**Black wire eyeglass frame with double bridge, size 50-20-145**

**Who it is for**
- Adults who wear glasses all day and want a light, round, full-rim frame.
- Opticians, who buy it with plain display lenses, fit prescription lenses and adjust it to the face.

**Volume**
- 20,000 frames a year.

**Size and mass**
- Lens width 50 mm and gap between lenses 20 mm, each within 0.5 mm.
- Temple length 145 mm, within 2 mm.
- Lens height at least 38 mm, for progressive lenses.
- At most 25 g with display lenses.

**Lenses it must take**
- Edged with the standard 110° V bevel, on a curve of about 4 dioptres.
- Up to 30 g a pair.
- Changed by an optician with small hand tools and no heat. Any screws are standard optical sizes.

**Fit and use**
- Each temple opens to a solid stop, stays where it is put, and folds behind the front, one over the other.
- Spreading a temple 10 mm beyond its stop, measured at the ear, takes 0.2 to 1.5 N. It springs back with no set.
- The optician can set the seat on the nose in height and width for each wearer. Once set, it still settles by itself to the slope of the nose, by at least 10° each way.

**Environment and standards**
- Daily contact with skin, sweat and skin cream.
- ISO 12870, including sweat resistance, nickel release, endurance and bridge deformation.
- Front and temples are black.

**Design reasoning**

### What loads a 20 g frame
Two loads matter in wear. The first is the spread: 10 mm at each ear, about 105 mm behind the hinge, every time the frame goes over the head. The second is weight. A 20 g frame loses 6 g of display lenses and gains 30 g of prescription lenses. That makes 44 g, or 0.43 N, so 0.22 N on each side of the nose. The lens clamp adds a lasting load of its own.

### A rim that opens for the lens
The V groove is 0.5 mm deep, and its front lip reaches about 0.29 mm inside the lens's edge. To snap a lens into an unsplit rim, the rim would have to stretch by 2π × 0.29, or about 1.8 mm in a girth of 150 mm, which is 1.2%. Hard steel wire stays elastic to about 0.5%. So each rim is split at its upper outer side and closed by a screw.

The rim is hard-drawn 301 stainless wire, 1.8 mm deep and 0.9 mm thick, which leaves 0.4 mm behind the groove. Titanium would save about 4 g over all the metal, but the steel frame already meets the mass limit, and titanium has to be brazed under shielding gas.

The display lens is 1.5 mm acrylic, 0.015 mm over size all round. Per newton of hoop tension the rim grows about 0.11 µm in radius and the lens shrinks about 0.14 µm, so the grip is 15/0.25 = 60 N. The lock halves meet face to face on a shallow V, while the wire's ends stay 0.3 mm apart. The screw therefore cannot crush a lens by overtightening.

### One corner for lock and hinge
A separate lock and hinge would need one more brazed joint on each side, close to the lens. Instead, one L-shaped end piece is both the upper half of the lock and the front half of the hinge. A small rim lock lies in a rebate under it. An M1.2 screw enters from below, with about six threads engaged. The rim pulls inboard of the screw and the lock heels on its outer end, so the screw carries 60 × 5/1.7, about 180 N, or 240 MPa on its 0.73 mm² stress area. Soft 316 yields at some 200 MPa, so the screw must be ordered cold-worked. The lock itself bends by 60 × 3.3, about 200 Nmm, at its screw hole. On a section modulus of some 0.5 mm³ that is 400 MPa, and sintered 316 yields near 175 MPa.

The end piece forks round a 1.8 mm knuckle on the temple, with a 1.82 mm slot. The M1.2 hinge screw closes the ears on the oiled knuckle. A temple lying level asks about 3.5 Nmm (3.7 g at some 95 mm), and the fitter tightens until it just holds itself. A cheek on the temple's hinge half butts on the end piece as the open stop. Spreading puts about 0.54 × 105/2 = 28 N on it, at 2 mm from the pivot's line.

### A temple that is its own spring
A spring hinge would give the 10 mm, but it adds a housing and moving parts to a very small corner. A plain wire can do the same. At 1.2 mm diameter, the 102.5 mm from socket to ear has a stiffness of 3EI/L³ = 0.054 N/mm, so 10 mm takes 0.54 N. The front gives a little too, which lowers this. A 1.0 mm wire starts at 0.26 N and could drop below the 0.2 N limit. A 1.4 mm wire takes 1.0 N, but raises the stress at the socket from about 325 to 380 MPa.

Soft stainless yields below 325 MPa, so the wire is hard-drawn 301. Its end is brazed 3.6 mm deep in the hinge half, with a few seconds of local heat to keep its hardness.

The wire leaves the hinge 7° outward, bows back in by 12° and bends down behind the ear. Bare wire would cut in there, so a black PVC tip covers the last 74 mm and widens to about 13 mm. A glued steel ferrule hides its front edge.

### Two bars across the nose
The lower bridge is flat 316 wire, 1.3 × 1.8 mm, with its deep side fore and aft, because the temples bend the front that way. If it took the whole spread alone, 0.54 N × 118 mm = 64 Nmm would give about 100 MPa. The wire is drawn to 500 MPa. Its feet turn down and lap the rims. The brow bar is 1.1 mm round wire standing on the tops of the rims, and closes the front into a loop.

### Settling on the nose
A fixed saddle cannot be set to the wearer, so each rim carries a pad on a gooseneck of soft 0.9 mm 316 wire, which stays where pliers put it. The pad's screw lies 4 mm behind the arm's foot. Its 0.22 N gives 0.9 Nmm, or about 25 MPa in the foot, which is pressed to 1.8 × 0.36 mm.

A soft silicone pad is moulded over a polycarbonate core. The core's post hangs on an M1 screw in a small steel box and rocks 12.5° each way before its neck meets the box.

### Making 20,000 a year
- **Wire pieces** are bent by CNC from stock sections, which asks for few radii. The rims are grooved after winding, and the feet of the two bars are milled to fit.
- **End pieces, rim locks, hinge halves and pad boxes** are metal injection moulded in 316. From bar, each would need several milling set-ups. Threads and bores are cut afterwards, and fork and knuckle are milled, because sintering will not hold their 0.02 mm play.
- **Ferrules** are turned.
- **Tips, lenses and cores** are injection moulded. The tip is moulded with its ear bend.
- **Screws** are bought: M1.2 for rims and hinges with a nylon locking patch, and M1 for the pads, also patched.

The black is 20 µm of stoved lacquer on bare stainless. Black plating over a nickel layer would put nickel next to the skin.

### Heat first, plastics last
1. Braze end piece and lock to each rim, with a jig screw holding the lock shut.
2. Braze in the bridge, then the brow bar.
3. Braze the boxes to the pad arms, and the arms to the rims.
4. Thread the ferrule on the temple wire, braze on the hinge half and glue the ferrule.
5. Tumble and lacquer front and temples, with groove, threads and fits masked.
6. Push the warmed tips on.
7. Spring the rims open, seat the lenses and tighten the rim screws.
8. Fit the pads, then the temples, and true the frame.

### Check against the brief
- **Lens width and gap:** met, 50.0 and 20.0 mm.
- **Temple length:** met on the centreline, 145.7 mm from the pivot to the tip's end. The slanted end's lower corner reaches about 1.6 mm further.
- **Lens height:** met, 43.8 mm.
- **Mass:** met, about 20 g: lenses 6, tips 4, rims 3, temple wires 2, the rest 5.
- **Lens bevel and curve:** met, with a 110° groove on a 130 mm radius, or 4.1 dioptres.
- **30 g lenses:** met at the pad arms, at about 25 MPa, where soft 316 yields at some 200 MPa.
- **Lens change:** one standard screw a side and no heat, but not met yet, because the lock would yield at its screw hole. It needs a thicker section or a lighter grip before release. The screw's 180 N is to be tested.
- **Stop and folding:** met. The first temple folds 87° and the second 83°. Holding position depends on the screw's setting and is to be tested.
- **Spread force:** 0.54 N from the wire alone. The front would have to give 1.7 times as much as the wire to bring it under 0.2 N. To be measured.
- **No set:** to be tested. If the wire keeps 800 MPa beside the braze, set begins at about 1.3 N.
- **Nose seat:** met, set with pliers and rocking 12.5° each way.
- **Black front and temples:** met.
- **Skin cream:** not shown. Lacquer, tips, pads and lenses must be tested with it.
- **ISO 12870:** to be tested. The brow bar's feet have only about 1.3 mm² of braze each. The pad screws lie close to the skin, where nickel silver would give off nickel freely in sweat. They are therefore unplated 316 stainless, like those of rims and hinges, and nickel release must still be checked there.

Some weak spots stay open. The lens's 0.015 mm grip and the tip's 0.01 mm are smaller than moulding scatter, so some may have slight play, though groove and ear bend still hold them. A lens another 0.015 mm over size doubles the load on lock and screw. Lenses must therefore be sorted to the rims, and the tip's bore made tighter. The wall round the hinge screw's head is 0.4 mm and thins to about 0.05 mm at the rounded top edge, so the barrel must grow or the edge be rounded less. The tips' solid ends, about 5 mm thick, may show sink marks, and the buyer has yet to be asked about them.

design.py (build123d, millimetres) builds the pieces and their assembly, and ends with product, the parts list, where each made piece names the folder of its shop programs. Its other words: bodies: what moves as one, the first standing still; order: each copy with the way it comes from, and how far; show: about six seconds of the product at work; yearly: how many are made in a year; spec: the ratings, loads, sizes and flows of such a product.

FILE: design.py
"""Wire eyeglass frame with double bridge. The wearer looks along +x; left is +y, and right pieces mirror the left ones."""
from collections import namedtuple
from functools import cache
from math import asin, atan2, cos, degrees, pi, radians, sin, tan

from build123d import *


# Lens and rim
LENS_W, LENS_H, LENS_GAP = 50, 44, 20
LENS_WAIST, LENS_SHIFT = 5, 0.8  # widest above the middle, lowest outside it
LENS_SIDE_R = 15, 31  # above and below the waist
LENS_CURVE, LENS_T = 130, 1.5
BEVEL, BEVEL_LAND = 110, 0.3  # the optician's standard V bevel, and the rim's groove for it
LENS_GRIP = 0.015  # the lens is so much over size all round: the rim screw draws the last tenth, until the lock is shut
GATE_FLAT = 0.2  # keeps the stub of the lens's gate off the groove
WRAP, TILT, LENS_Z = 7, 6.5, 22.3
RIM_DEPTH, RIM_T, RIM_EDGE = 1.8, 0.9, 0.25
GROOVE_DEPTH, GROOVE_AT = 0.5, 0.3  # the apex lies a third of the rim's depth behind its front
RIM_LEAN = 11  # the wire leans with the lens's curve; groove and bevel stand square to the lens's axis
SPLIT_AT = 0.35  # share of the upper outer arc
SPLIT_GAP = 0.3  # between the wire's ends, so that the lock's faces meet first
BRAZE_GAP, MOULD_PLAY = 0.05, 0.2

# Bridge and brow bar: corners of the wire's line, from the middle between the feet, and their bend radii
BRIDGE_W, BRIDGE_DEPTH, BRIDGE_EDGE = 1.3, 1.8, 0.3
BRIDGE_AT = 0.84  # share of the upper inner arc
BRIDGE_TOE, BRIDGE_HEEL = (9.9, -1.6), (10.2, 0.7)  # each foot turns down and laps the rim
BRIDGE_WAIST, BRIDGE_SHOULDER, BRIDGE_CROWN = (5.3, 3), (9.8, 9.6), 11.4
BRIDGE_R = 1.6, 1.8, 1.6, 35
BROW_D, BROW_SPAN, BROW_AHEAD = 1.1, 69, 0.1
BROW_KNEE, BROW_CROWN = (0.7, 33.3, 1.4), (5.6, 0, 3)
BROW_R = 1, 200
FOOT_STOCK = 1.5  # the most that is milled off a foot

# End piece, rim lock and hinge, about the pivot
SPLAY, DROOP = 7, 2
PIVOT_BACK, PIVOT_OUT = 8.9, 4.5  # from the rim's split
END_H, END_OUT, END_LEG, END_T = 3.6, 2.6, 1.8, 3.2
END_R_OUT, END_R_IN, END_EDGE, END_GUSSET = 1.5, 0.8, 0.35, 3.3
SEAT_W, SEAT_LIPS = 2, (0.6, 1.4)  # the lips behind and before the rim
LOCK_L, LOCK_SCREW_AT = 4.6, 2.9
LOCK_RIDGE, LOCK_V = 0.1, 140  # the lock shuts face to face on a V, which keys it to the end piece
BARREL_D, BLOCK_L, BLOCK_W = 2.6, 2.5, 2.6
BUTT = 2.5  # ahead of the pivot: the root of the fork's ears, and the open stop
SLOT_W, KNUCKLE_T = 1.82, 1.8  # both are milled; the screw closes the ears on the oiled knuckle, and so sets the friction
HINGE_PLAY, PIVOT_BORE = 0.1, 1.25
SOCKET_DEPTH = 3.6  # three diameters of the temple wire
FOLD, FOLD_SECOND = 87.1, 82.7  # until the tip lies on the far rim, and the second temple on the first

# Standard optical screws, and their seats
Screw = namedtuple("Screw", "d pitch length head_d head_h")
HINGE_SCREW = Screw(1.2, 0.25, 3.1, 1.6, 0.5)
PAD_SCREW = Screw(1, 0.25, 3.4, 1.7, 0.7)
RIM_SCREW = Screw(1.2, 0.25, 2.8, 1.8, 0.6)  # put in from below
SCREW_SLOT, SCREW_SLOT_TURN = 0.3, 40
SCREW_PLAY, HINGE_SINK = 0.1, 0.45

# Temple
WIRE_D, WIRE_OUT = 1.2, 1.65
TEMPLE_RUNS = 40, 65, 42  # from the pivot to the bow, on to the ear bend, on to the end
BOW, BOW_R = 12, 300
EAR_DOWN, EAR_IN, EAR_R = 33.5, 22, 39
WIRE_SHORT, BORE_SHORT = 19, 17  # wire and bore run through the ear bend and end inside the tip
BORE_D = 1.19  # snug on the wire: cold, the ear bend locks the tip; warm, it slides on and off
VENT_D = 1.6  # under the bore's end, left by the post that holds the core in the mould
FERRULE_D, FERRULE_L, FERRULE_R, FERRULE_BORE = 3.6, 2.2, 0.7, 1.3
TIP_L, TIP_END_R, TIP_SLANT, TIP_TWIST = 74, 2.4, 18, 11
TIP_HEIGHTS = 3.3, 5, 8.7, 13.5  # at even steps from the ferrule to the end
TIP_EDGES = 1.5, 1.6, 1.7, 1.9  # edge radius, and from the wire to the flat outer face
TIP_RIDGES = 1.6, 2, 2.8, 3.7  # from the wire to the ridge toward the head
FACET_L, FACET_END = 7.5, 1.3  # a facet takes the ridge down at the end

# Nose pads
ARM_D, ARM_AT, ARM_TURN = 0.9, 0.04, 13  # the foot lies behind the lower inner arc
FLAT_L, FLAT_W, FLAT_T, FLAT_BLEND = 2.6, 1.8, 0.36, 1.1  # the foot is pressed flat
ARM_KNEE, ARM_STEP, ARM_TOP, ARM_REACH, ARM_END = 3, 1.4, 7.4, 4, 4.05
ARM_R = 3, 1.3, 1.3
BOX_TURN, BOX_H, BOX_MOUTH, BOX_BACK, BOX_R, BOX_ARM = 16, 3.2, 1, 2, 1.2, 0.3
COLLAR_D, COLLAR_TOP_D, COLLAR_H = 2, 1.7, 1.3  # the arm is brazed into it
ARM_SOCKET_D, ARM_SOCKET = 1, 1.25
BOX_WALL, BOX_POCKET, BOX_L = 0.45, 1.5, 3.5
POST_D, POST_HOLE, POST_NECK, POST_T = 2.1, 1.2, 1.8, 1.3
CORE_L, CORE_W, CORE_T = 6.5, 4, 1
PAD_L, PAD_W, PAD_T, PAD_ABOVE, PAD_SIDE_R = 15.5, 7.4, 2.1, 5.8, (9, 25)
PAD_STAND, PAD_COVER, PAD_EDGES = 1.4, 0.5, (0.6, 1.3)
PAD_ROCK = 12.5  # each way, until the post's neck meets the box

CLEAR = 8  # how far a cut runs on into the air


def oval(width, height, waist, side_radii, shift=0):
    """Eight tangent arcs, anticlockwise from the waist's right end."""
    arcs = []
    for across, up in ((1, 1), (-1, 1), (-1, -1), (1, -1)):
        pole, r = (0, side_radii[0]) if up > 0 else (shift, side_radii[1])
        a, b = width / 2 - across * pole, height / 2 - up * waist
        pole_r = ((a - r) ** 2 + b**2 - r**2) / (2 * (b - r))
        turn = atan2(abs(pole_r - b), abs(a - r))
        points = [(a - r + r * cos(t), r * sin(t)) for t in (0, turn / 2, turn)]
        points += [(pole_r * cos(t), b - pole_r + pole_r * sin(t)) for t in (turn / 2 + pi / 4, pi / 2)]
        points = [(pole + across * u, waist + up * v) for u, v in points][:: across * up]
        arcs += [Edge.make_three_point_arc(*points[:3]), Edge.make_three_point_arc(*points[2:])]
    return arcs


def on_lens(point):
    """A point of the flat outline, laid on the lens's sphere so that arcs stay tangent arcs."""
    keep_width = 1 + (LENS_W / 4 / LENS_CURVE) ** 2
    ray = Vector(2 * LENS_CURVE, keep_width * point.X, keep_width * point.Y)
    return ray * (2 * LENS_CURVE / ray.length) ** 2 + LENS_CENTRE * 2


def rim_at(arc, share):
    """The rim's section: x out of the lens, y away from the eye, z along the wire."""
    return Plane(arc @ share, x_dir=(arc @ share - LENS_CENTRE).normalized(), z_dir=arc % share)


def mirrored(place):
    """The same place on the right side."""
    (x, y, z), (a, b, c) = place.position, place.orientation
    return Location((x, -y, z), (-a, b, -c))


# The line of the rim's back, and the places that hang on it
LENS_CENTRE = Vector(-LENS_CURVE, 0, 0)
BEVEL_SLOPE = tan(radians(90 - BEVEL / 2))
GROOVE = Pos(GROOVE_AT, GROOVE_DEPTH - RIM_T) * Rot(Z=-RIM_LEAN)
LAND = GROOVE * Pos(0, LENS_GRIP - BEVEL_LAND / 2 * BEVEL_SLOPE)
RIM_OVER = -(Rot(Z=RIM_LEAN) * LAND).position.Y
EYE = [Edge.make_three_point_arc(*(on_lens(arc @ t) for t in (0, 0.5, 1)))
       for arc in oval(LENS_W + 2 * RIM_OVER, LENS_H + 2 * RIM_OVER, LENS_WAIST, [r + RIM_OVER for r in LENS_SIDE_R], LENS_SHIFT)]
SPLIT_HALF = SPLIT_GAP / 2 / EYE[0].length
RIM_PATH = [EYE[0].trim(SPLIT_AT + SPLIT_HALF, 1), *EYE[1:], EYE[0].trim(0, SPLIT_AT - SPLIT_HALF)]
LENS = Pos(0, (LENS_W + LENS_GAP) / 2, LENS_Z) * Rot(Z=WRAP) * Rot(Y=TILT)

SPLIT = LENS * rim_at(EYE[0], SPLIT_AT).location
CORNER = Pos(SPLIT.position) * Rot(Z=-SPLAY) * Rot(Y=-DROOP) * Pos(-PIVOT_BACK, PIVOT_OUT)
RIM_BACK = Plane(CORNER.inverse() * SPLIT)
LOCK = Plane(RIM_BACK.origin, x_dir=RIM_BACK.y_dir.cross(Axis.Z.direction), z_dir=(0, 0, 1)).location
SEAT = LOCK * Rot(X=degrees(asin(RIM_BACK.y_dir.Z)))
TEMPLE = CORNER * Pos(-TEMPLE_RUNS[0], WIRE_OUT) * Rot(Z=BOW)

BRIDGE_SEAT = LENS * rim_at(EYE[3], BRIDGE_AT).location
BRIDGE = Pos(BRIDGE_SEAT.position.X, 0, BRIDGE_SEAT.position.Z) * Rot(Y=TILT)
BRIDGE_FOOT = Plane(BRIDGE.inverse() * BRIDGE_SEAT)
BRIDGE_CUT = Plane(BRIDGE_FOOT.origin, x_dir=(1, 0, 0), z_dir=(0, BRIDGE_FOOT.y_dir.Y, BRIDGE_FOOT.y_dir.Z)).offset(BRAZE_GAP)

RIM_TOP = Plane(LENS * rim_at(EYE[2], 0).location)
BROW = Pos(RIM_TOP.origin.X, 0, RIM_TOP.origin.Z) * Rot(Y=degrees(asin(RIM_TOP.y_dir.X))) * Pos(BROW_AHEAD, 0, BRAZE_GAP / 2)

RIM_REAR = LENS * rim_at(EYE[5], ARM_AT).location * Pos(RIM_EDGE - RIM_DEPTH / 2, RIM_EDGE - RIM_T) * Rot(X=180)
ARM = RIM_REAR * Rot(Z=-ARM_TURN) * Pos(-RIM_EDGE - ARM_D / 2, RIM_EDGE - FLAT_W / 2)
ARM_SEAT = Pos(0, BOX_ARM, BOX_H / 2 + COLLAR_H - ARM_SOCKET)
BOX = ARM * Pos(-ARM_REACH, 0, ARM_END) * Rot(Z=-BOX_TURN) * ARM_SEAT.inverse()
PAD = BOX * Rot(X=PAD_ROCK)


def wind(profile, arcs):
    """A profile carried round the eye, arc by arc."""
    with BuildPart() as ring:
        for arc in arcs:
            with BuildSketch(rim_at(arc, 0)):
                add(profile)
            axis = Axis(arc.arc_center, (arc % 0).cross(arc.arc_center - arc @ 0))
            revolve(axis=axis, revolution_arc=degrees(arc.length / arc.radius))
    return ring.part


def round_wire(path, diameter):
    with BuildPart() as wire:
        with BuildSketch(Plane(path @ 0, z_dir=path % 0)):
            Circle(diameter / 2)
        sweep(path=path)
    return wire.part


@cache
def make_left_rim():
    # the groove is milled after winding, where a rim winder takes wire that is rolled with it
    with BuildSketch() as section:
        RectangleRounded(RIM_DEPTH, RIM_T, RIM_EDGE, align=(Align.CENTER, Align.MAX))
        with Locations(GROOVE):
            Polygon((0, 0), (-RIM_DEPTH, -RIM_DEPTH * BEVEL_SLOPE), (RIM_DEPTH, -RIM_DEPTH * BEVEL_SLOPE), align=None, mode=Mode.SUBTRACT)
    return wind(section.sketch, RIM_PATH)


@cache
def make_left_lens():
    flank = [(BEVEL_LAND / 2, 0), (LENS_T, (BEVEL_LAND / 2 - LENS_T) * BEVEL_SLOPE)]
    edge = [(LAND * Pos(x, y)).position for x, y in [(-x, y) for x, y in flank[::-1]] + flank]
    bevel = wind(Polygon(*edge, (LENS_T, CLEAR), (-LENS_T, CLEAR), align=None), EYE)
    with BuildPart() as lens:
        with BuildSketch():
            with Locations(LENS_CENTRE):
                Circle(LENS_CURVE + LENS_T / 2)
                Circle(LENS_CURVE - LENS_T / 2, mode=Mode.SUBTRACT)
            Rectangle(LENS_W, (LENS_W + CLEAR) / 2, align=(Align.CENTER, Align.MIN), mode=Mode.INTERSECT)
        revolve(axis=Axis.X)
        add(bevel, mode=Mode.SUBTRACT)
        split(bisect_by=Plane.XY.offset(GATE_FLAT - LENS_H / 2))
    return lens.part


def bridge_path():
    half = [(0, y, z) for y, z in (BRIDGE_TOE, BRIDGE_HEEL, BRIDGE_WAIST, BRIDGE_SHOULDER)]
    return FilletPolyline(*half, (0, 0, BRIDGE_CROWN), *((0, -y, z) for _, y, z in half[::-1]), radius=BRIDGE_R + BRIDGE_R[-2::-1]).wire()


def make_bridge():
    path = bridge_path()
    with BuildPart() as bridge:
        with BuildSketch(Plane(path @ 0, x_dir=(1, 0, 0), z_dir=path % 0)):
            RectangleRounded(BRIDGE_DEPTH, BRIDGE_W, BRIDGE_EDGE)
        sweep(path=path)
        with Locations(BRIDGE_CUT.location, mirrored(BRIDGE_CUT.location)):
            Box(CLEAR, CLEAR, 2 * FOOT_STOCK, align=(Align.CENTER, Align.CENTER, Align.MAX), mode=Mode.SUBTRACT)
    return bridge.part


def brow_path():
    foot, knee = Vector(0, BROW_SPAN / 2, 0), Vector(BROW_KNEE)
    half = [foot + (foot - knee).normalized() * FOOT_STOCK, knee]
    return FilletPolyline(*half, BROW_CROWN, *((p.X, -p.Y, p.Z) for p in half[::-1]), radius=BROW_R + BROW_R[:1]).wire()


def make_brow_bar():
    bar = round_wire(brow_path(), BROW_D)
    with BuildPart() as brow:
        add(bar)
        split(bisect_by=Plane.XY)
    return brow.part


@cache
def rim_seat():
    """What the rim and the lens take of the corner block."""
    with BuildPart() as seat:
        with Locations(SEAT):
            Box(SEAT_W, CLEAR, CLEAR, align=(Align.CENTER, Align.MAX, Align.CENTER))
            for lip, align in zip(SEAT_LIPS, (Align.MAX, Align.MIN)):
                with Locations((0, -lip)):
                    Box(END_T, CLEAR, CLEAR, align=(align, Align.MAX, Align.CENTER))
    return seat.part


@cache
def corner_block():
    """The L that end piece and rim lock make together, with the tongue that becomes the fork."""
    leg, r = Plane(LOCK), BARREL_D / 2
    front, rear = (leg.from_local_coords((x, -END_H)) for x in (END_T / 2, -END_T / 2))
    outer, inner = (p + leg.y_dir * ((y - p.Y) / leg.y_dir.Y) for p, y in ((front, END_OUT), (rear, END_OUT - END_LEG)))
    gusset, seat = Vector(END_GUSSET, -r), rim_seat()
    with BuildPart() as block:
        with BuildSketch() as plan:
            Polygon((BUTT, END_OUT), (BUTT, r), (0, r), (0, -r), gusset, inner, rear, front, outer, align=None)
            Circle(r)
            for corner, radius in ((outer, END_R_OUT), (inner, END_R_IN), (gusset, END_R_IN)):
                fillet(plan.vertices().sort_by_distance(corner)[0], radius)
        extrude(amount=END_H / 2, both=True)
        fillet(block.edges().filter_by(Plane.XY), END_EDGE)
        add(seat, mode=Mode.SUBTRACT)
    return block.part


def lock_room(play=0):
    """The rebate under the end piece, in which the rim lock lies."""
    eaves = LOCK_RIDGE - END_T / tan(radians(LOCK_V / 2))
    with BuildPart() as room:
        with BuildSketch(Plane.XZ.offset(-LOCK_L - play)):
            Polygon((0, LOCK_RIDGE), (-END_T, eaves), (-END_T, -END_H), (END_T, -END_H), (END_T, eaves), align=None)
        extrude(amount=CLEAR)
    return LOCK * room.part


@cache
def end_piece_moulding():
    block, rebate = corner_block(), lock_room(MOULD_PLAY)
    with BuildPart() as end:
        add(block)
        add(rebate, mode=Mode.SUBTRACT)
        with Locations((0, 0, END_H / 2)):
            Hole((HINGE_SCREW.head_d + MOULD_PLAY) / 2, HINGE_SINK)
    return end.part


@cache
def make_left_end_piece():
    moulding = end_piece_moulding()
    with BuildPart() as end:
        add(moulding)
        with Locations((BUTT, 0)):
            Box(CLEAR, CLEAR, SLOT_W, align=(Align.MAX, Align.CENTER, Align.CENTER), mode=Mode.SUBTRACT)
        with Locations((0, 0, END_H / 2)):
            Hole(PIVOT_BORE / 2, END_H / 2)
            Hole(HINGE_SCREW.d / 2)
        with Locations(LOCK * Pos(0, LOCK_SCREW_AT)):
            Hole(RIM_SCREW.d / 2)
    return end.part


@cache
def make_left_rim_lock():
    half = LOCK.inverse() * (corner_block() & lock_room())
    with BuildPart() as lock:
        add(half)
        with Locations(Pos(0, LOCK_SCREW_AT, -END_H / 2) * Rot(X=180)):
            CounterBoreHole((RIM_SCREW.d + MOULD_PLAY) / 2, (RIM_SCREW.head_d + MOULD_PLAY) / 2, RIM_SCREW.head_h)
    return lock.part


def temple_hinge_moulding(stock=0):
    """A block whose cheek runs on outside the fork and butts on the end piece."""
    r, hollow = BARREL_D / 2, BARREL_D / 2 + HINGE_PLAY
    with BuildPart() as hinge:
        with Locations((BUTT, END_OUT)):
            Box(BUTT + BLOCK_L, BLOCK_W, END_H, align=(Align.MAX, Align.MAX, Align.CENTER))
        fillet(hinge.edges().filter_by(lambda e: e.center().X < BUTT - END_EDGE), END_EDGE)
        with BuildSketch():
            with Locations((BUTT, 0)):
                SlotCenterToCenter(2 * BUTT, 2 * hollow)
        extrude(amount=END_H, both=True, mode=Mode.SUBTRACT)
        with BuildSketch():  # the middle knuckle
            Circle(r)
            Polygon((BUTT - HINGE_PLAY, hollow), (-hollow, hollow), (-hollow, 0), (r, 0), align=None)
        extrude(amount=KNUCKLE_T / 2 + stock, both=True)
    return hinge.part


def make_temple_hinge():
    moulding = temple_hinge_moulding()
    with BuildPart() as hinge:
        add(moulding)
        Hole(PIVOT_BORE / 2)
        with Locations(Pos(-BLOCK_L, WIRE_OUT) * Rot(Y=-90)):
            Hole((WIRE_D + BRAZE_GAP) / 2, SOCKET_DEPTH)
    return hinge.part


@cache
def temple_path(short=0):
    """From the floor of the hinge's socket to the end of the tip."""
    hinge, ear = Vector(TEMPLE_RUNS[0] + SOCKET_DEPTH - BLOCK_L, 0).rotate(Axis.Z, -BOW), Vector(-TEMPLE_RUNS[1], 0)
    end = ear - Plane(Rot(Z=EAR_IN) * Rot(Y=-EAR_DOWN)).x_dir * (TEMPLE_RUNS[2] - short)
    return FilletPolyline(hinge, (0, 0, 0), ear, end, radius=(BOW_R, EAR_R)).wire()


def tip_at(back):
    """Across the tip, so far before its end: x outward, y down, z toward the end."""
    path = temple_path()
    share = 1 - back / path.length
    return Plane(path @ share, x_dir=(path % share).cross(Axis.Z.direction), z_dir=path % share).location * Rot(Z=TIP_TWIST * (1 - back / TIP_L))


FERRULE = tip_at(TIP_L) * Rot(X=180)


@cache
def make_left_temple_wire():
    return round_wire(temple_path(WIRE_SHORT), WIRE_D)


def make_ferrule():
    with BuildPart() as ferrule:
        Cylinder(FERRULE_D / 2, FERRULE_L, align=(Align.CENTER, Align.CENTER, Align.MIN))
        fillet(ferrule.edges().sort_by(Axis.Z)[-1], FERRULE_R)
        Hole(FERRULE_BORE / 2)
    return ferrule.part


def blend(sizes, share):
    """A smooth size through four evenly spaced ones."""
    a, b, c, d = sizes
    t = 3 * share
    return a + t * (b - a) + t * (t - 1) / 2 * (c - 2 * b + a) + t * (t - 1) * (t - 2) / 6 * (d - 3 * c + 3 * b - a)


@cache
def tip_body():
    """Rounded triangles along the wire, which shrink over the last steps to round the end."""
    rows = [(TIP_END_R + back, 1) for back in (*((TIP_L - TIP_END_R) * k / 12 for k in range(12, 0, -1)), 2.5, 1, 0)]
    rows += [(TIP_END_R * (1 - sin(radians(a))), cos(radians(a))) for a in (15, 30, 45, 60, 75)]
    with BuildPart() as tip:
        for back, full in rows:
            share = 1 - back / TIP_L
            slant, edge = TIP_SLANT * share**4, blend(TIP_EDGES, share) * full
            half = blend(TIP_HEIGHTS, share) / 2 / cos(radians(slant)) - TIP_END_R * (1 - full)
            with BuildSketch(Plane(tip_at(back) * Rot(X=slant))):
                Polygon((0, edge - half), (0, half - edge), (edge - blend(TIP_RIDGES, share) * full, 0), align=None)
                offset(amount=edge)
        loft()
        fall = degrees(atan2(blend(TIP_RIDGES, 1 - FACET_L / TIP_L) - FACET_END, FACET_L))
        with Locations(tip_at(0) * Pos(-FACET_END, 0) * Rot(X=TIP_SLANT) * Rot(Y=fall)):
            Box(CLEAR, 2 * TIP_HEIGHTS[-1], 3 * FACET_L, align=(Align.MAX, Align.CENTER, Align.CENTER), mode=Mode.SUBTRACT)
    return tip.part


@cache
def tip_core():
    """The bore for the wire, and the vent from its end to the underside."""
    bore = round_wire(temple_path(BORE_SHORT), BORE_D)
    with BuildPart() as core:
        add(bore)
        with Locations(tip_at(BORE_SHORT) * Pos(0, -BORE_D) * Rot(X=-90)):
            Cylinder(VENT_D / 2, TIP_HEIGHTS[-1], align=(Align.CENTER, Align.CENTER, Align.MIN))
    return core.part


@cache
def make_left_tip():
    # moulded with its ear bend, where a tip maker moulds it straight and it is bent on the wire
    body, core = tip_body(), tip_core()
    with BuildPart() as tip:
        add(body)
        add(core, mode=Mode.SUBTRACT)
    return tip.part


def arm_path(start=-FLAT_L / 2):
    points = (0, start), (0, ARM_KNEE), (-ARM_STEP, ARM_TOP), (-ARM_REACH, ARM_TOP), (-ARM_REACH, ARM_END)
    return FilletPolyline(*((x, 0, z) for x, z in points), radius=ARM_R).wire()


def make_pad_arm():
    wire = round_wire(arm_path(FLAT_L / 2 + FLAT_BLEND), ARM_D)
    with BuildPart() as arm:
        with BuildSketch(Plane(origin=((ARM_D - FLAT_T) / 2, 0, FLAT_L / 2))) as flat:
            SlotOverall(FLAT_W, FLAT_T, rotation=90)
        extrude(amount=-FLAT_L)
        loft([flat.sketch.face(), wire.faces().sort_by(Axis.Z)[0]])
        add(wire)
    return arm.part

def pad_box_moulding():
    with BuildPart() as box:
        with BuildSketch(Plane.YZ) as side:
            with Locations((-BOX_MOUTH, 0)):
                Rectangle(BOX_MOUTH + BOX_BACK, BOX_H, align=(Align.MIN, Align.CENTER))
            fillet(side.vertices().group_by(Axis.X)[-1], BOX_R)
        extrude(amount=BOX_L / 2, both=True)
        with Locations((0, BOX_ARM, BOX_H / 2 + COLLAR_H)):
            Cone(COLLAR_D / 2, COLLAR_TOP_D / 2, COLLAR_H + BOX_WALL / 2, align=(Align.CENTER, Align.CENTER, Align.MAX))
        with BuildSketch(Plane.YZ):
            with Locations((-BOX_MOUTH, 0)):
                SlotCenterToCenter(2 * (BOX_MOUTH + SCREW_PLAY), BOX_H - 2 * BOX_WALL)
        extrude(amount=BOX_POCKET / 2, both=True, mode=Mode.SUBTRACT)
    return box.part


def make_pad_box():
    moulding = pad_box_moulding()
    with BuildPart() as box:
        add(moulding)
        with Locations(Plane.YZ):
            Hole(PAD_SCREW.d / 2)  # tapped through both walls in one pass, so that one box serves both sides
        with Locations(ARM_SEAT * Pos(Z=ARM_SOCKET)):
            Hole(ARM_SOCKET_D / 2, ARM_SOCKET)
    return box.part


def pad_core_moulding():
    with BuildPart() as core:
        with BuildSketch(Plane.XZ.offset(PAD_STAND + PAD_COVER)):
            Ellipse(CORE_W / 2, CORE_L / 2)
        extrude(amount=CORE_T)
        with BuildSketch(Plane.YZ):
            Circle(POST_D / 2)
            Rectangle(PAD_STAND + PAD_COVER, POST_NECK, align=(Align.MAX, Align.CENTER))
        extrude(amount=POST_T / 2, both=True)
    return core.part


@cache
def make_pad_core():
    moulding = pad_core_moulding()
    with BuildPart() as core:
        add(moulding)
        with Locations(Plane.YZ):
            Hole(POST_HOLE / 2)
    return core.part


def make_nose_pad():
    core = make_pad_core()
    with BuildPart() as pad:
        with BuildSketch(Plane.XZ.offset(PAD_STAND)):
            with Locations((0, PAD_ABOVE - PAD_L / 2)):
                add(Face(Wire(oval(PAD_W, PAD_L, PAD_L / 2 - PAD_ABOVE, PAD_SIDE_R))))
        extrude(amount=PAD_T)
        for face, radius in zip((-1, 0), PAD_EDGES):
            fillet(pad.faces().sort_by(Axis.Y)[face].edges(), radius)
        add(core, mode=Mode.SUBTRACT)
    return pad.part


def make_screw(size):
    with BuildPart() as screw:
        Cylinder(size.head_d / 2, size.head_h, align=(Align.CENTER, Align.CENTER, Align.MIN))
        fillet(screw.edges().sort_by(Axis.Z)[-1], size.head_h / 3)
        Cylinder(size.d / 2, size.length, align=(Align.CENTER, Align.CENTER, Align.MAX))
        with Locations(Pos(Z=size.head_h) * Rot(Z=SCREW_SLOT_TURN)):
            Box(CLEAR, SCREW_SLOT, size.head_h, mode=Mode.SUBTRACT)
    return screw.part


def make_right_rim():
    return mirror(make_left_rim(), Plane.XZ)


def make_right_lens():
    return mirror(make_left_lens(), Plane.XZ)


def make_right_end_piece():
    return mirror(make_left_end_piece(), Plane.XZ)


def make_right_rim_lock():
    return mirror(make_left_rim_lock(), Plane.XZ)


def make_right_temple_wire():
    return mirror(make_left_temple_wire(), Plane.XZ)


def make_right_tip():
    return mirror(make_left_tip(), Plane.XZ)


def both(place, piece, flip=Rot()):
    """The left copy and the right one, turned over if it must be."""
    return [place * piece, mirrored(place) * flip * piece]


if __name__ == "__main__":
    assembly = Compound(children=[
        LENS * make_left_rim(),  # Left rim-1
        mirrored(LENS) * make_right_rim(),  # Right rim-1
        LENS * make_left_lens(),  # Left lens-1
        mirrored(LENS) * make_right_lens(),  # Right lens-1
        BRIDGE * make_bridge(),  # Bridge-1
        BROW * make_brow_bar(),  # Brow bar-1
        CORNER * make_left_end_piece(),  # Left end piece-1
        mirrored(CORNER) * make_right_end_piece(),  # Right end piece-1
        CORNER * LOCK * make_left_rim_lock(),  # Left rim lock-1
        mirrored(CORNER * LOCK) * make_right_rim_lock(),  # Right rim lock-1
        *both(CORNER * LOCK * Pos(0, LOCK_SCREW_AT, RIM_SCREW.head_h - END_H / 2) * Rot(X=180), make_screw(RIM_SCREW)),  # Rim screw
        *both(CORNER * Pos(Z=END_H / 2 - HINGE_SINK), make_screw(HINGE_SCREW)),  # Hinge screw
        *both(CORNER, make_temple_hinge(), Rot(X=180)),  # Temple hinge
        TEMPLE * make_left_temple_wire(),  # Left temple wire-1
        mirrored(TEMPLE) * make_right_temple_wire(),  # Right temple wire-1
        *both(TEMPLE * FERRULE, make_ferrule()),  # Ferrule
        TEMPLE * make_left_tip(),  # Left tip-1
        mirrored(TEMPLE) * make_right_tip(),  # Right tip-1
        *both(ARM, make_pad_arm()),  # Pad arm
        *both(BOX, make_pad_box(), Rot(Z=180)),  # Pad box
        *both(PAD, make_pad_core(), Rot(Z=180)),  # Pad core
        *both(PAD, make_nose_pad(), Rot(Z=180)),  # Nose pad
        *both(BOX * Pos(-BOX_L / 2, 0) * Rot(Y=-90), make_screw(PAD_SCREW)),  # Pad screw
    ])


def made(name, material, finish, **more):
    return name, {"folder": name.lower().replace(" ", "_"), "material": material, "finish": finish, **more}


def bought(name, size, material, finish):
    thread = {"male": True, "d": size.d, "pitch": size.pitch, "from": [0, 0, 0], "to": [0, 0, -size.length]}
    return name, {"bought": f"slotted optical screw M{size.d} x {size.length} with nylon locking patch", "material": material, "finish": finish, "threads": [thread]}


def side(hand, n):
    """Joins, joints and steps of assembly on one side of the frame."""
    here, turn = ((lambda place: place), 1) if n == 1 else (mirrored, -1)
    rim, lens, end, lock, wire, tip = (f"{hand} {piece}-1" for piece in ("rim", "lens", "end piece", "rim lock", "temple wire", "tip"))
    hinge, ferrule, arm, box, core, pad = (f"{piece}-{n}" for piece in ("Temple hinge", "Ferrule", "Pad arm", "Pad box", "Pad core", "Nose pad"))
    temple, cushion, far_rim = f"{hand.lower()} temple", f"{hand.lower()} pad", "Right rim-1" if n == 1 else "Left rim-1"
    corner, seat, split, socket = (Plane(here(place)) for place in (CORNER, CORNER * LOCK, SPLIT, BOX))
    brazed = [(end, rim), (lock, rim), ("Bridge-1", rim), ("Brow bar-1", rim), (arm, rim), (box, arm), (hinge, wire)]
    return {
        "bodies": {temple: [hinge, wire, ferrule, tip], cushion: [core, pad]},
        "joins": [*([*pair, "solder"] for pair in brazed),  # silver brazed by a few seconds of electric heating at the joint
                  [lens, rim, "clamp"], [ferrule, wire, "glue"], [tip, wire, "press"], [pad, core, "overmould"]],
        "joints": [{"name": temple, "type": "hinge", "on": "front", "moves": temple, "at": corner.origin, "axis": corner.z_dir * turn,
                    "range": [0, FOLD], "holds_by": [end, hinge]},
                   {"name": cushion, "type": "hinge", "on": "front", "moves": cushion, "at": socket.origin, "axis": socket.x_dir * -turn,
                    "range": [0, 2 * PAD_ROCK], "holds_by": "load"}],  # the nose sets it; its play lets it tilt a little across, too
        "stops": [{"joint": temple, "at": 0, "between": [hinge, end]}, {"joint": temple, "at": FOLD, "between": [tip, far_rim]},
                  *({"joint": cushion, "at": angle, "between": [core, box]} for angle in (0, 2 * PAD_ROCK))],
        "spread": [{"on": tip, "newtons": 0.5, "way": [0, turn, 0], "at": here(TEMPLE * Pos(-TEMPLE_RUNS[1], 0)).position}],  # passing over the head
        # for brazing, a jig screw holds the lock shut, with stop-off on its faces
        "eye": [{"group": f"{hand} eye", "steps": [
            {"put": [rim]}, {"put": [end], "from": seat.y_dir * turn, "travel": 10}, {"put": [lock], "from": -seat.z_dir, "travel": 10}]}],
        "arm": [{"group": f"{hand} arm", "steps": [{"put": [arm]}, {"put": [box], "from": -socket.z_dir, "travel": 8}]},
                {"put": [f"@{hand} arm"], "from": [-1, 0, 0], "travel": 15}],
        # the split rim is sprung open to take the lens
        "fit": [{"put": [lens], "turn": {"at": split.origin, "axis": split.z_dir * turn, "angle": 8}, "from": split.x_dir / 5 - split.y_dir * turn, "travel": 30},
                {"put": [f"Rim screw-{n}"], "from": -seat.z_dir, "travel": 5},
                {"group": cushion, "steps": [{"put": [core]}, {"put": [pad], "in_place": "poured"}]},  # moulded round the core
                {"put": [f"@{cushion}"], "from": socket.y_dir * -turn, "travel": 4},
                {"put": [f"Pad screw-{n}"], "from": -socket.x_dir, "travel": 8},
                {"group": temple, "steps": [
                    {"put": [wire]}, {"put": [ferrule], "along": wire}, {"put": [hinge], "from": corner.x_dir, "travel": 8},
                    {"put": [tip], "along": wire}]},  # warmed until soft, and pushed on after lacquering
                {"put": [f"@{temple}"], "from": -corner.x_dir, "travel": 10},
                {"put": [f"Hinge screw-{n}"], "from": corner.z_dir, "travel": 6}]}


STEEL = "stainless steel 316"  # soft in fittings and pad arms; the wire of bridge and brow bar is drawn quarter hard, to 500 MPa
SPRING_STEEL = "stainless spring steel 301"
BLACK = "#1b1a1a paint"
LEFT, RIGHT = side("Left", 1), side("Right", 2)
product = {
    "name": "Wire eyeglass frame with double bridge",
    "yearly": 20000,
    "pieces": dict([
        *(piece for hand in ("Left", "Right") for piece in (
            made(f"{hand} rim", SPRING_STEEL, BLACK, flexible=True),
            made(f"{hand} lens", "acrylic", "clear"),
            made(f"{hand} end piece", STEEL, BLACK),
            made(f"{hand} rim lock", STEEL, BLACK),
            made(f"{hand} temple wire", SPRING_STEEL, BLACK),
            made(f"{hand} tip", "PVC", "#0b0c0e plastic"))),
        *(made(name, STEEL, BLACK) for name in ("Bridge", "Brow bar", "Temple hinge", "Ferrule", "Pad arm", "Pad box")),
        made("Pad core", "PC", "clear"),
        made("Nose pad", "silicone", "clear"),
        bought("Hinge screw", HINGE_SCREW, STEEL, BLACK),
        bought("Rim screw", RIM_SCREW, STEEL, BLACK),
        bought("Pad screw", PAD_SCREW, STEEL, BLACK)]),
    "bodies": {"front": ["Bridge-1"], **LEFT["bodies"], **RIGHT["bodies"]},
    **{key: LEFT[key] + RIGHT[key] for key in ("joins", "joints", "stops")},
    "order": [*LEFT["eye"], *RIGHT["eye"], {"put": ["@Left eye"]}, {"put": ["Bridge-1"], "from": [0, -1, 0], "travel": 10},
              {"put": ["@Right eye"], "from": [0, -1, 0], "travel": 10}, {"put": ["Brow bar-1"], "from": [0, 0, 1], "travel": 10},
              *LEFT["arm"], *RIGHT["arm"], *LEFT["fit"], *RIGHT["fit"]],
    "show": [{"move": {"left temple": FOLD}, "seconds": 1.5}, {"move": {"right temple": FOLD_SECOND}, "seconds": 1.5},
             {"move": {"right temple": 0}, "seconds": 1.2}, {"move": {"left temple": 0}, "seconds": 1.2},
             {"move": {"left pad": PAD_ROCK, "right pad": PAD_ROCK}, "seconds": 0.5}, {"move": {"left pad": 0, "right pad": 0}, "seconds": 0.5}],
    "spec": {"grams": 20, "loads": LEFT["spread"] + RIGHT["spread"]},
}
